**Hand-over note: 2 mL snap-cap microtube**

I visited a group of clinical and research laboratories. They need a 2 mL round-bottom microtube with a snap cap, used once to store, react and spin samples. Caps get lost or swapped between samples today, so each cap must stay with its tube.

**Volume:** 20 million a year.

**What it must do**
- Hold 2 mL with the cap shut. The sample is visible, and its level can be read at every 0.5 mL to within 5%.
- Enter 11.0 mm rotor holes, and hang safely in rack holes of up to 11.6 mm. Holes in a row are 13.5 mm apart. The pockets suit tubes 39 to 40.6 mm long from rim to tip.
- When shut, rise no more than 4 mm above the hole's edge, to clear the rotor lid.
- Survive 25,000 × g at the tip, full of sample at 1.2 g/mL. The rotor is fixed at 45°, with the tube's tip 83 mm from the axis.
- Store at −80 °C (thawed before opening), and take 20 minutes open in an autoclave at 121 °C before use.
- Shut under a gloved thumb with 50 N at most and open with 35 N at most, about ten times. No leak when upside down.
- Let a hollow needle through the middle of the shut cap with under 15 N. It need not reseal.
- Offer a pen-writing area of at least 20 × 7 mm on the side.
- Stand wiping with 70% ethanol or bleach. Surfaces that touch the sample are smooth and free of release agent.

**Who makes it:** an injection moulder of laboratory disposables. It can give this job one press for about 2,000 hours a year, and it has no assembly line for it.

## Design

## What governs the design

Spinning sets the strength. The sample weighs 2 × 1.2 = 2.4 g, and I allow 1.2 g for the tube. Their common centre of mass lies about 67 mm from the axis, where the acceleration is 25,000 × 67 / 83 = 20,000 × g. So the pull along the tube is 0.0036 × 20,000 × 9.81 × cos 45° = 500 N.

The other conflict is room. The hole limits the outside, 2 mL fixes the inside, and the plug of a snap cap takes length from the top.

## Design decisions

**1. Tube and cap are one moulding.**
A separate cap with a tether would allow a different plastic for the seal. But 20 million caps in 2,000 hours is 10,000 joined every hour, with no line to do it. One moulding also keeps each cap with its tube.

**2. The material is clear medical polypropylene.**
It must fold at the hinge and survive 121 °C. Polystyrene softens below that, and polycarbonate takes the heat but would crack in a thin fold. Polypropylene does both and resists ethanol and bleach. It is brittle at −80 °C, which is acceptable because the cap is worked only after thawing. I take its yield as 33 MPa.

**3. The tube hangs on a flange.**
Resting the dome on the pocket's floor would unload the neck, but pockets suit a range of tube lengths, so the floor can't be relied on.
- The flange is 13.0 mm across, which leaves 0.5 mm between centred neighbours at 13.5 mm pitch.
- Its underside narrows to 12.6 mm and has six notches, 1.6 mm wide and 1.0 mm deep.
- Outside an 11.0 mm hole, and less the notches, 19.5 mm² bears. 500 / 19.5 = 26 MPa.
- The radius where body meets seat is 0.1 mm, so it just clears the hole's edge.

**4. The body uses nearly all the length and diameter allowed.**
It is 10.8 mm across under the flange, 10.25 mm above the dome and 40.5 mm from rim to tip. The wall is 0.9 mm just above the dome, to carry the pressure of spinning, and thins to 0.8 mm at the tip and 0.74 mm at the seal.
- Pressure at the outboard wall above the dome: ½ × 1,200 × 2.95 × 10⁶ × (0.080² − 0.057²) = 5.6 MPa.
- Hoop stress there, at most: 5.6 × 4.2 / 0.9 = 26 MPa.
- Neck: 500 N / 23 mm² = 22 MPa.

A 1.2 mm wall would be stronger but would take over 0.25 mL from the bore. The 2 mL level already lies at 36.2 mm, only about 0.5 mm below the shut plug, so the sample would no longer fit below the plug.

**5. A bead snaps behind a shallow ring.**
A plain plug held by friction is simplest, but its grip fades as the plastic relaxes. Instead, the plug's 9.40 mm bead passes a 9.15 mm ring and rests in a smooth 9.3 mm land. The ring then bears on the sloping back of the bead and draws the cap down.
- Radial squeeze at the ring is (9.40 − 9.15) / 2 = 0.125 mm.
- I estimate 1,200 N of radial force per millimetre, so 150 N. With friction of 0.2, shutting takes about 33 N.
- Twice the squeeze would take about 67 N, too much for the thumb limit.
- With friction of 0.3, a 9.45 mm bead would also break that limit, at 58 N. The 9.40 mm bead takes 58 × 0.125 / 0.15 = 48 N. A margin of 2 N on an estimated stiffness doesn't show a pass, and this bead leaves a third less squeeze in the land, 0.10 mm on the diameter instead of 0.15 mm, so first shots must prove both the shutting force and the seal. If shutting takes more than 50 N, the ring must be made wider, which leaves the squeeze in the land as it is.
- The plug is a hollow skirt about 0.6 mm thick, so that it can yield. The mouth opens to 10.5 mm to catch the bead as it arrives tilted.

**6. A long web folds into a U.**
A short 1.5 mm living hinge is common, but here the two ends of the web lie 1.8 mm apart in height when the cap is shut, so it couldn't reach. The web is 3.3 mm long and 0.3 mm thick. In an even U of 0.9 mm radius its strain is 0.15 / 0.9 = 17%, and I estimate up to 29% where the nubs keep part of it straight. Either takes a permanent set, as a living hinge should. A stiffer arm carries it out from the flange. Two nubs stand on the web, which folds on each side of them.

**7. The cap is a lever with a thin centre.**
- The tab reaches 9.4 mm from the plug's axis, 2.9 mm past the flange. The cap rocks on the back of the flange, so the tab moves more than twice as far as the plug's centre.
- The plate is 1.2 mm thick, so that the tab lifts the plug without creasing at the 18 to 24 N that I estimate for opening.
- A rim 0.4 mm proud of the plate stops the cap on the flange. At the tab the rim runs out past the flange, so a 2 mm boss lands there instead.
- The centre thins to a 0.35 mm membrane for the needle, about 3.7 mm across its flat.

**8. Marks and writing area are moulded in.**
Printing would add an operation. Four raised bands sit at 12.3, 20.7, 28.7 and 36.2 mm above the tip, worked out from the bore's volume. The bands at whole millilitres are longer, and there are no numerals. A frosted patch of 8 × 23.5 mm lies on the back.

## Making it

- **Tool:** a hot-runner mould with 32 cavities. At 8 s a shot, 20 million / 32 × 8 s = 1,400 hours. Sixteen cavities would need 2,800.
- **Unsplit body cavity:** a split one would leave a seam along the body, in a hole with 0.1 mm of clearance a side. The unsplit one needs draft, and the body has 0.5° a side.
- **Parting:** round the flange, level with the top of the strap, 0.6 mm below the rim, so no flash reaches the mouth. The cap is moulded open and level, plug up.
- **Undercuts:** on the diameter, the bead stands out 0.30 mm on a 9.1 mm plug (3.3%) and the ring 0.15 mm on 9.15 mm (1.6%). Both strip while warm, without side actions.
- **Marks:** 0.05 mm high and ramped on top, so that they slide out of the cavity.
- **Gate:** at the dome's tip. Its 0.7 mm pip breaks 0.1 mm clear of the wall.
- **Surfaces:** polished core, no release agent.
- **Bought parts:** none.

## Order of work

Nothing is joined.
1. Inject, pack and cool.
2. Open the tool, so that the body leaves its cavity, and draw the pin from inside the plug.
3. Strip the bead from its steel and the tube off its core.
4. Inspect for flash, short plugs and pinholes at the gate.
5. Sample each cavity for cap force, leaks, volume and spin.
6. Bag with caps open.

## Check against the brief

| Target | Verdict |
|---|---|
| Cap stays with its tube | Met, one moulding; ten folds to be tested |
| Sample visible | Met, clear plastic outside the patch |
| 2 mL with cap shut | Met, about 0.5 mm below the plug |
| Level within 5% | To be tested; read at the middle of each 1 mm band |
| 11.0 mm hole | Met, 10.8 mm body |
| 11.6 mm hole | Met for hanging; pushed fully aside, the foot overlaps the edge by only 0.1 mm, on its rounded corner, but the flange widens above it to 13.0 mm |
| 13.5 mm pitch | Met across the hinge, 13.0 mm; in 11.6 mm holes neighbours can touch, but still fit |
| Length 39 to 40.6 mm | Met, 40.5 mm; shrinkage must be held closely |
| 4 mm above the hole | Met, 1.8 + 1.6 = 3.4 mm |
| 25,000 × g | To be tested; 26 MPa worked on the seat, against 33 |
| −80 °C and 121 °C | To be tested; suits the material |
| Shut with 50 N | To be tested; estimate 26 to 48 N, only 2 N under the limit if friction reaches 0.3 |
| Open with 35 N | To be tested; estimate 18 to 24 N |
| Ten openings, no leak | To be tested |
| Needle under 15 N | To be tested; estimate 5 to 10 N |
| Writing area 20 × 7 mm | Met, 8 × 23.5 mm |
| Wiping, clean contact surfaces | Material suits ethanol and bleach; smoothness to be checked on first shots |
| 20 million in 2,000 hours, no assembly | Met, 1,400 hours |

**Weak spots I accept**
- The margin in spinning is only about 1.3, for a tube used once. A swing-out rotor needs a floor that carries the dome.
- Each bar inside pushes the cap with 7 N, and hot plastic grips less. Long boiling needs a cap clip.
- A dry, oversize bead may whiten the groove between plug and boss on opening, and I estimate that the tab folds at about 33 N, just under the 35 N allowed. Bead and land need close control from first shots.
- Shut, the tube is about 20 mm long from tab to hinge, so holes in that direction must be further apart. In a 13.5 mm row the hinges must point across it, and a next row less than 20 mm away stays empty.

design.py (build123d, millimetres) builds the pieces and their assembly, and ends with product, the parts list, where each made piece names the folder of its shop programs. Its other words: bodies: what moves as one, the first standing still; holds_by: the pair that keeps a setting, or hand, or load; stops: copies that meet at the end of a range; order: each copy with the way it comes from, and how far; show: about six seconds of the product at work; stands: false if it is held, hung or bolted down; tube: a soft hose that may be pinched shut; limbs: a latch, tab or flap that bends as part of its piece; yearly: how many are made in a year; spec: the ratings, loads, sizes and flows of such a product.

FILE: design.py
"""2 mL round-bottom snap-cap microtube: body, living hinge and cap are one polypropylene moulding."""
from math import asin, degrees, pi, radians, tan

from build123d import *


# Body: standard "tube 2", for the 11.0 holes of rotors and racks
HEIGHT = 40.5
BODY_D, WALL = 10.8, 0.9  # wall at the dome, where the pressure of spinning is highest
DOME_D, DOME_H = 10.25, 8.5
SEAM = 0.03  # step where the dome begins
GATE_D, GATE_H = 0.7, 0.1  # pip at the tip; it breaks at its narrow end, clear of the wall
SIDE_DRAFT = 2  # of all low walls

# Flange; the notches' angles count from the hinge
FLANGE_D, FLANGE_FOOT_D, FLANGE_H, FLANGE_R = 13.0, 12.6, 1.8, 0.25
LIP_H = 0.6
SEAT_R = 0.1  # at both edges of the seat; the inner one just clears the edge of an 11.0 hole
NOTCH_W, NOTCH_H = 1.6, 1.0
NOTCH_ANGLES = (-108, -82, 40, 90, 115, 155)

# Bore; the plug seals on the land
LAND_D, LAND_H = 9.3, 5.5
DRAFT = 0.6  # of land and plug
LEAD_W, LEAD_H = 0.6, 0.7  # lead-in at the mouth
# Retaining ring: a long slope leads the bead in, and a short one bears on its back when shut
RING_D, RING_R, RING_ABOVE_SEAL = 9.15, 0.4, 0.4
RING_LEAD_ANGLE, RING_BACK_ANGLE, RING_BACK = 3, 25, 0.25

# Graduations (microlitres: degrees of arc), without their numerals, and writing patch
MARKS = {500: 70, 1000: 120, 1500: 70, 2000: 120}
MARK_W, MARK_H, MARK_RAMP = 1.0, 0.05, 0.3
PATCH_W, PATCH_L, PATCH_Z, PATCH_R, PATCH_H = 8.0, 23.5, 24.0, 1.5, 0.02

# Strap: a stiff arm on the flange, then the thin web that folds
STRAP_W = 4.2
ARM_X = 9.6
ARM_ROOT_T, ARM_END_T, ARM_BEVEL = 1.1, 0.7, 0.3
WEB_T, WEB_R = 0.3, 0.15
NUB_W, NUB_H, NUB_R = 0.9, 1.0, 0.3

# Cap: x from the plug's axis toward the tab, z from the flat outer face
REST_ANGLE = 30
CAP_W, CAP_H, CAP_EDGE_R = 12.8, 1.6, 0.25
HEEL_L, HEEL_W = 9.1, 6.0
NOSE_X, NOSE_W, SHOULDER_ARC = 8.2, 5.2, 36
RIM_W = 0.8
PLATE_T = 1.2  # thicker than the wall, so that the tab lifts the plug without creasing
WEB_Z = 0.7  # the web's inner face
BOSS_X, BOSS_D = 6.5, 2.0  # under the tab; it lands on the flange with the rim
EJECTOR_X, EJECTOR_D, EJECTOR_DEPTH = -7.5, 1.5, 0.05  # ejector's mark in the heel
PLUG_D, PLUG_H, PLUG_BORE = 9.1, 5.4, 7.9
PLUG_ROOT_R = 0.4
SQUEEZE = 0.1  # of the bead in the land, on the diameter; more would make the cap too hard to shut
BEAD_R, BEAD_LEAD, BEAD_BACK, BEAD_BACK_ANGLE = 0.6, 0.5, 0.9, 12
DISH_D, MEMBRANE_D = 5.8, 4.0
MEMBRANE_T = 0.35  # thin enough for a needle

SEAT_Z = HEIGHT - FLANGE_H
STRAP_Z = HEIGHT - LIP_H
LAND_Z = HEIGHT - LAND_H
LOOP_R = (LIP_H + CAP_H - WEB_Z + WEB_T) / 2  # of the U that the web forms when shut
HINGE_X = ARM_X + pi * LOOP_R / 2  # the nubs, half way round that U
CAP_X, CAP_Z = 2 * HINGE_X, STRAP_Z - WEB_Z
SHUT_H = HEIGHT + CAP_H
CREST_H = PLUG_H - BEAD_LEAD
SEAL_Z = SHUT_H - CREST_H
ELLIPSE = [1, 0.5**0.5, 1]  # weights of a quarter ellipse
SLACK = 0.01  # in picking edges
ON_FACE = (Align.CENTER, Align.CENTER, Align.MIN)


def outside(z, proud=0):
    """Point (r, z) on the drafted body."""
    return (DOME_D + (BODY_D - DOME_D) * (z - DOME_H) / (SEAT_Z - DOME_H)) / 2 + proud, z


def land(z):
    """Point (r, z) on the seal land."""
    return LAND_D / 2 + (z - SEAL_Z) * tan(radians(DRAFT)), z


def level(microlitres):
    """Height of that filling: the dome is half an ellipsoid, the bore above it a cone."""
    r = DOME_D / 2 - WALL
    slope = (land(LAND_Z)[0] - r) / (LAND_Z - DOME_H)
    above_dome = microlitres - 2 / 3 * pi * r**2 * (DOME_H - WALL)
    return DOME_H + ((r**3 + 3 * slope * above_dome / pi) ** (1 / 3) - r) / slope


def body():
    ring_z = SEAL_Z + RING_ABOVE_SEAL
    top_r = FLANGE_D / 2 - LIP_H * tan(radians(SIDE_DRAFT))
    with BuildPart() as part:
        with BuildSketch(Plane.XZ) as section:
            with BuildLine():
                outer = Bezier((0, GATE_H), (DOME_D / 2 - SEAM, GATE_H), outside(DOME_H, -SEAM), weights=ELLIPSE)
                inner = Bezier((0, WALL), (DOME_D / 2 - WALL, WALL), outside(DOME_H, -WALL), weights=ELLIPSE)
                ring = CenterArc((RING_D / 2 + RING_R, ring_z), RING_R, 180 - RING_LEAD_ANGLE,
                                 RING_LEAD_ANGLE + RING_BACK_ANGLE)
                Polyline(outer @ 1, outside(DOME_H), outside(STRAP_Z), (FLANGE_D / 2, STRAP_Z), (top_r, HEIGHT),
                         (LAND_D / 2 + LEAD_W, HEIGHT), land(HEIGHT - LEAD_H), ring @ 0)
                Polyline(ring @ 1, land(ring_z - RING_BACK), land(LAND_Z), inner @ 1)
                Line(inner @ 0, outer @ 0)
            make_face()
            fillet(section.vertices().sort_by_distance((top_r, HEIGHT))[0], FLANGE_R)
        revolve()
        Cone(GATE_D / 2, (GATE_D + WALL) / 2, WALL / 2, align=ON_FACE)

        # Graduations on the front: low bands, ramped on top so that they strip from the cavity
        for microlitres, arc in MARKS.items():
            low, high = level(microlitres) - MARK_W / 2, level(microlitres) + MARK_W / 2
            with BuildSketch(Plane.XZ.rotated((0, 0, -90 - arc / 2))):
                Polygon(outside(low - MARK_H, -MARK_H), outside(low + MARK_H, MARK_H),
                        outside(high - MARK_RAMP / 2, MARK_H), outside(high + MARK_RAMP / 2, -MARK_H), align=None)
            revolve(revolution_arc=arc)
    return part.part


def collar():
    """Notched lower part of the flange, which bears on the rack or rotor."""
    with BuildPart() as part:
        with BuildSketch(Plane.XZ) as section:
            Polygon(outside(SEAT_Z, -WALL / 2), (FLANGE_FOOT_D / 2, SEAT_Z), (FLANGE_D / 2, STRAP_Z),
                    outside(STRAP_Z, -WALL / 2), align=None)
            fillet(section.vertices().sort_by_distance((FLANGE_FOOT_D / 2, SEAT_Z))[0], SEAT_R)
        revolve()
        for angle in NOTCH_ANGLES:
            with BuildSketch(Plane.YZ.rotated((0, 0, angle))), Locations((0, SEAT_Z + NOTCH_H / 2)):
                Trapezoid(NOTCH_W, NOTCH_H, 90 - SIDE_DRAFT)
            extrude(amount=FLANGE_D, mode=Mode.SUBTRACT)
    return part.part


def patch():
    with BuildPart() as part:
        with BuildSketch(Plane.XZ):
            Polygon(outside(DOME_H, -WALL / 2), outside(DOME_H, PATCH_H), outside(SEAT_Z, PATCH_H),
                    outside(SEAT_Z, -WALL / 2), align=None)
        revolve()
        with BuildSketch(Plane.XZ), Locations((0, PATCH_Z)):
            RectangleRounded(PATCH_W, PATCH_L, PATCH_R)
        extrude(amount=-BODY_D, mode=Mode.INTERSECT)
    return part.part


def strap():
    root_x, end_x = BODY_D / 2 - WALL / 2, CAP_X - HEEL_L + RIM_W
    with BuildPart() as part:
        with BuildSketch(Plane.XZ), Locations((0, STRAP_Z)):
            Polygon((root_x, 0), (root_x, -ARM_ROOT_T), (ARM_X - ARM_BEVEL, -ARM_END_T), (ARM_X, -WEB_T),
                    (end_x, -WEB_T), (end_x, 0), align=None)
        extrude(amount=STRAP_W / 2, both=True)
        draft(part.faces().filter_by(Plane.XZ), Plane.XY.offset(STRAP_Z), -SIDE_DRAFT)

        # Two nubs that lie inside the folded web
        with BuildSketch(Plane.XY.offset(STRAP_Z)), Locations((HINGE_X, 0)), GridLocations(0, STRAP_W - NUB_W, 1, 2):
            Rectangle(NUB_W, NUB_W)
        extrude(amount=NUB_H, taper=SIDE_DRAFT)
        fillet(part.edges().filter_by(Axis.Y).group_by(Axis.Z)[-1], NUB_R)
    return part.part


def cap():
    with BuildPart() as part:
        with BuildSketch() as outline:
            with BuildLine():
                shoulder = CenterArc((0, 0), CAP_W / 2, 90 - SHOULDER_ARC / 2, SHOULDER_ARC)
                TangentArc(shoulder @ 1, (-HEEL_L, HEEL_W / 2), tangent=shoulder % 1)
                flank = TangentArc(shoulder @ 0, (NOSE_X, NOSE_W / 2), tangent=-(shoulder % 0))
                mirror(about=Plane.XZ)
                TangentArc(flank @ 1, (NOSE_X, -NOSE_W / 2), tangent=flank % 1)
                Line((-HEEL_L, HEEL_W / 2), (-HEEL_L, -HEEL_W / 2))
            make_face()
        extrude(amount=CAP_H, taper=SIDE_DRAFT)
        fillet(part.edges().filter_by(Plane.XY).filter_by(GeomType.CIRCLE), CAP_EDGE_R)

        # Recess inside the rim, open toward the strap
        with BuildSketch(Plane.XY.offset(PLATE_T)):
            offset(outline.sketch, -RIM_W)
            with Locations((-HEEL_L, 0)):
                Rectangle(3 * RIM_W, HEEL_W - 2 * RIM_W)
        extrude(amount=CAP_H, taper=-SIDE_DRAFT, mode=Mode.SUBTRACT)

        # Boss under the tab
        with BuildSketch(Plane.XY.offset(PLATE_T)), Locations((BOSS_X, 0)):
            Circle(BOSS_D / 2)
        extrude(amount=CAP_H - PLATE_T, taper=SIDE_DRAFT)

        # Hollow plug with its seal bead
        lean = (PLUG_H - PLATE_T) * tan(radians(DRAFT))
        with BuildSketch(Plane.XZ):
            with BuildLine():
                bead = CenterArc(((LAND_D + SQUEEZE) / 2 - BEAD_R, CREST_H), BEAD_R, -BEAD_BACK_ANGLE,
                                 BEAD_BACK_ANGLE + degrees(asin(BEAD_LEAD / BEAD_R)))
                Polyline(bead @ 1, (PLUG_BORE / 2, PLUG_H), (PLUG_BORE / 2 - lean, PLATE_T),
                         (PLUG_D / 2 + lean, PLATE_T), (PLUG_D / 2, CREST_H - BEAD_BACK), bead @ 0)
            make_face()
        revolve()

        # Piercing membrane
        with Locations((0, 0, MEMBRANE_T)):
            Cone(MEMBRANE_D / 2, DISH_D / 2, PLATE_T - MEMBRANE_T, align=ON_FACE, mode=Mode.SUBTRACT)

        # Radii at the roots of rim and boss, then of the plug and round the membrane
        roots = part.edges().filter_by(GeomType.CIRCLE).filter_by_position(Axis.Z, MEMBRANE_T - SLACK, PLATE_T + SLACK)
        inner = roots.filter_by(lambda edge: edge.is_closed and abs(edge.arc_center.X) < SLACK)
        fillet(roots - inner, CAP_EDGE_R)
        fillet(inner, PLUG_ROOT_R)

        # Ejector's mark
        with Locations((EJECTOR_X, 0, PLATE_T - EJECTOR_DEPTH)):
            Cylinder(EJECTOR_D / 2, PLATE_T, align=ON_FACE, mode=Mode.SUBTRACT)
    return part.part


def make_tube():
    features = [body(), collar(), patch(), strap(), Pos(CAP_X, 0, CAP_Z) * cap()]
    with BuildPart() as tube:
        add(features)
        # Radii where the web meets arm, nubs and cap, so that it doesn't tear there
        across = tube.edges().filter_by(Axis.Y).filter_by_position(Axis.X, ARM_X - SLACK, CAP_X - HEEL_L + WEB_R)
        fillet(across.filter_by_position(Axis.Z, STRAP_Z - WEB_T - SLACK, STRAP_Z + SLACK), WEB_R)
        # Radius where the body hangs from the flange
        seat = tube.edges().filter_by(GeomType.CIRCLE).filter_by_position(Axis.Z, SEAT_Z - SLACK, SEAT_Z + SLACK)
        fillet(seat.group_by(SortBy.RADIUS)[0], SEAT_R)
    return tube.part


if __name__ == "__main__":
    assembly = Compound(children=[
        Location() * make_tube(),  # Tube-1
    ])

BACK, TOUCH, SHUT = -102, 165, 180  # degrees: the tab meets the body, the bead the mouth, the rim the flange
FOLD_X = HINGE_X - NUB_W / 2 - 2 * WEB_R  # the web just short of the nubs
CAP_ON_TUBE = ["cap", "Tube-1"]
NECK, RIM = [0, -BODY_D / 2, LAND_Z], [0, -FLANGE_D / 2, STRAP_Z]

product = {
    "name": "2 mL round-bottom snap-cap microtube",
    "yearly": 20_000_000,
    "pieces": {"Tube": {"folder": "tube", "material": "PP medical", "finish": "clear"}},
    "bodies": {"tube": ["Tube-1"]},
    # The ring holds the cap only when shut; elsewhere the web springs it back toward REST_ANGLE
    "limbs": [{"name": "cap", "of": "Tube-1", "box": [[FOLD_X, -CAP_W, SEAT_Z], [CAP_X + CAP_W, CAP_W, HEIGHT + PLUG_H]],
               "at": [HINGE_X, 0, (CAP_Z + SHUT_H) / 2], "axis": [0, -1, 0], "range": [BACK, SHUT],
               "holds_by": CAP_ON_TUBE}],
    "stops": [{"joint": "cap", "at": end, "between": CAP_ON_TUBE} for end in (BACK, SHUT)],
    "order": [{"put": ["Tube-1"]}],
    "show": [{"move": {"cap": REST_ANGLE}, "seconds": 0.8}, {"move": {"cap": TOUCH}, "seconds": 1.8},
             {"move": {"cap": SHUT}, "seconds": 1.0}, {"move": {"cap": TOUCH}, "seconds": 1.0},
             {"move": {"cap": REST_ANGLE}, "seconds": 1.4}],
    "stands": False,  # a hand, rack or rotor holds it
    "spec": {
        "size": [37.9, FLANGE_D, CAP_Z + PLUG_H], "grams": 1.2, "mates": [["Tube-1", "tube 2"]], "wetted": ["Tube-1"],
        # It is autoclaved open, and its cap isn't worked while frozen. rcf is at the tip, in a 45 degree rotor at
        # 16,400 rpm: full at 1.2 g/ml and hung on its flange, wall, neck and seat bear 26, 22 and 26 MPa
        "meets": ["water", "ethanol", "bleach", "autoclave"], "range_c": [-80, 121], "rcf": 25000,
        "acts": [
            # It is picked up lying on its side or out of a bag, not upright
            {"act": "lift", "mate": "bench", "grip": "Tube-1", "at": NECK,
             "curve": [[0, 0.01], [HEIGHT, 0.01]], "source": "worked"},
            {"act": "tube into rack or rotor", "mate": "tube 2 hole", "grip": "Tube-1", "at": RIM,
             "curve": [[0, -0.01], [SEAT_Z - 0.1, -0.01], [SEAT_Z, 1]], "source": "worked"},
            {"act": "snap cap close", "joint": "cap", "from": 0, "to": SHUT, "grip": "cap", "at": [CAP_X, 0, CAP_Z],
             "hold": "Tube-1", "by": [CAP_ON_TUBE, "cap"], "source": "worked",
             "curve": [[0, 0], [TOUCH, 0.5], [170, 21], [176, 35], [178, 18], [179, -2], [SHUT, 5]]},
            {"act": "tube from hole", "mate": "tube 2 hole", "grip": "Tube-1", "at": RIM,
             "curve": [[0, 0.01], [SEAT_Z, 0.01]], "source": "worked"},
            {"act": "snap cap open", "joint": "cap", "from": SHUT, "to": 0, "grip": "cap",
             "at": [CAP_X + NOSE_X + RIM_W, 0, CAP_Z + CAP_H], "hold": "Tube-1", "by": [CAP_ON_TUBE, "cap"],
             "source": "worked",
             "curve": [[SHUT, 0], [179, 23], [177, 13], [172, 8], [168, 3], [TOUCH, -0.3], [REST_ANGLE, 0], [0, 0.1]]},
        ],
    },
}
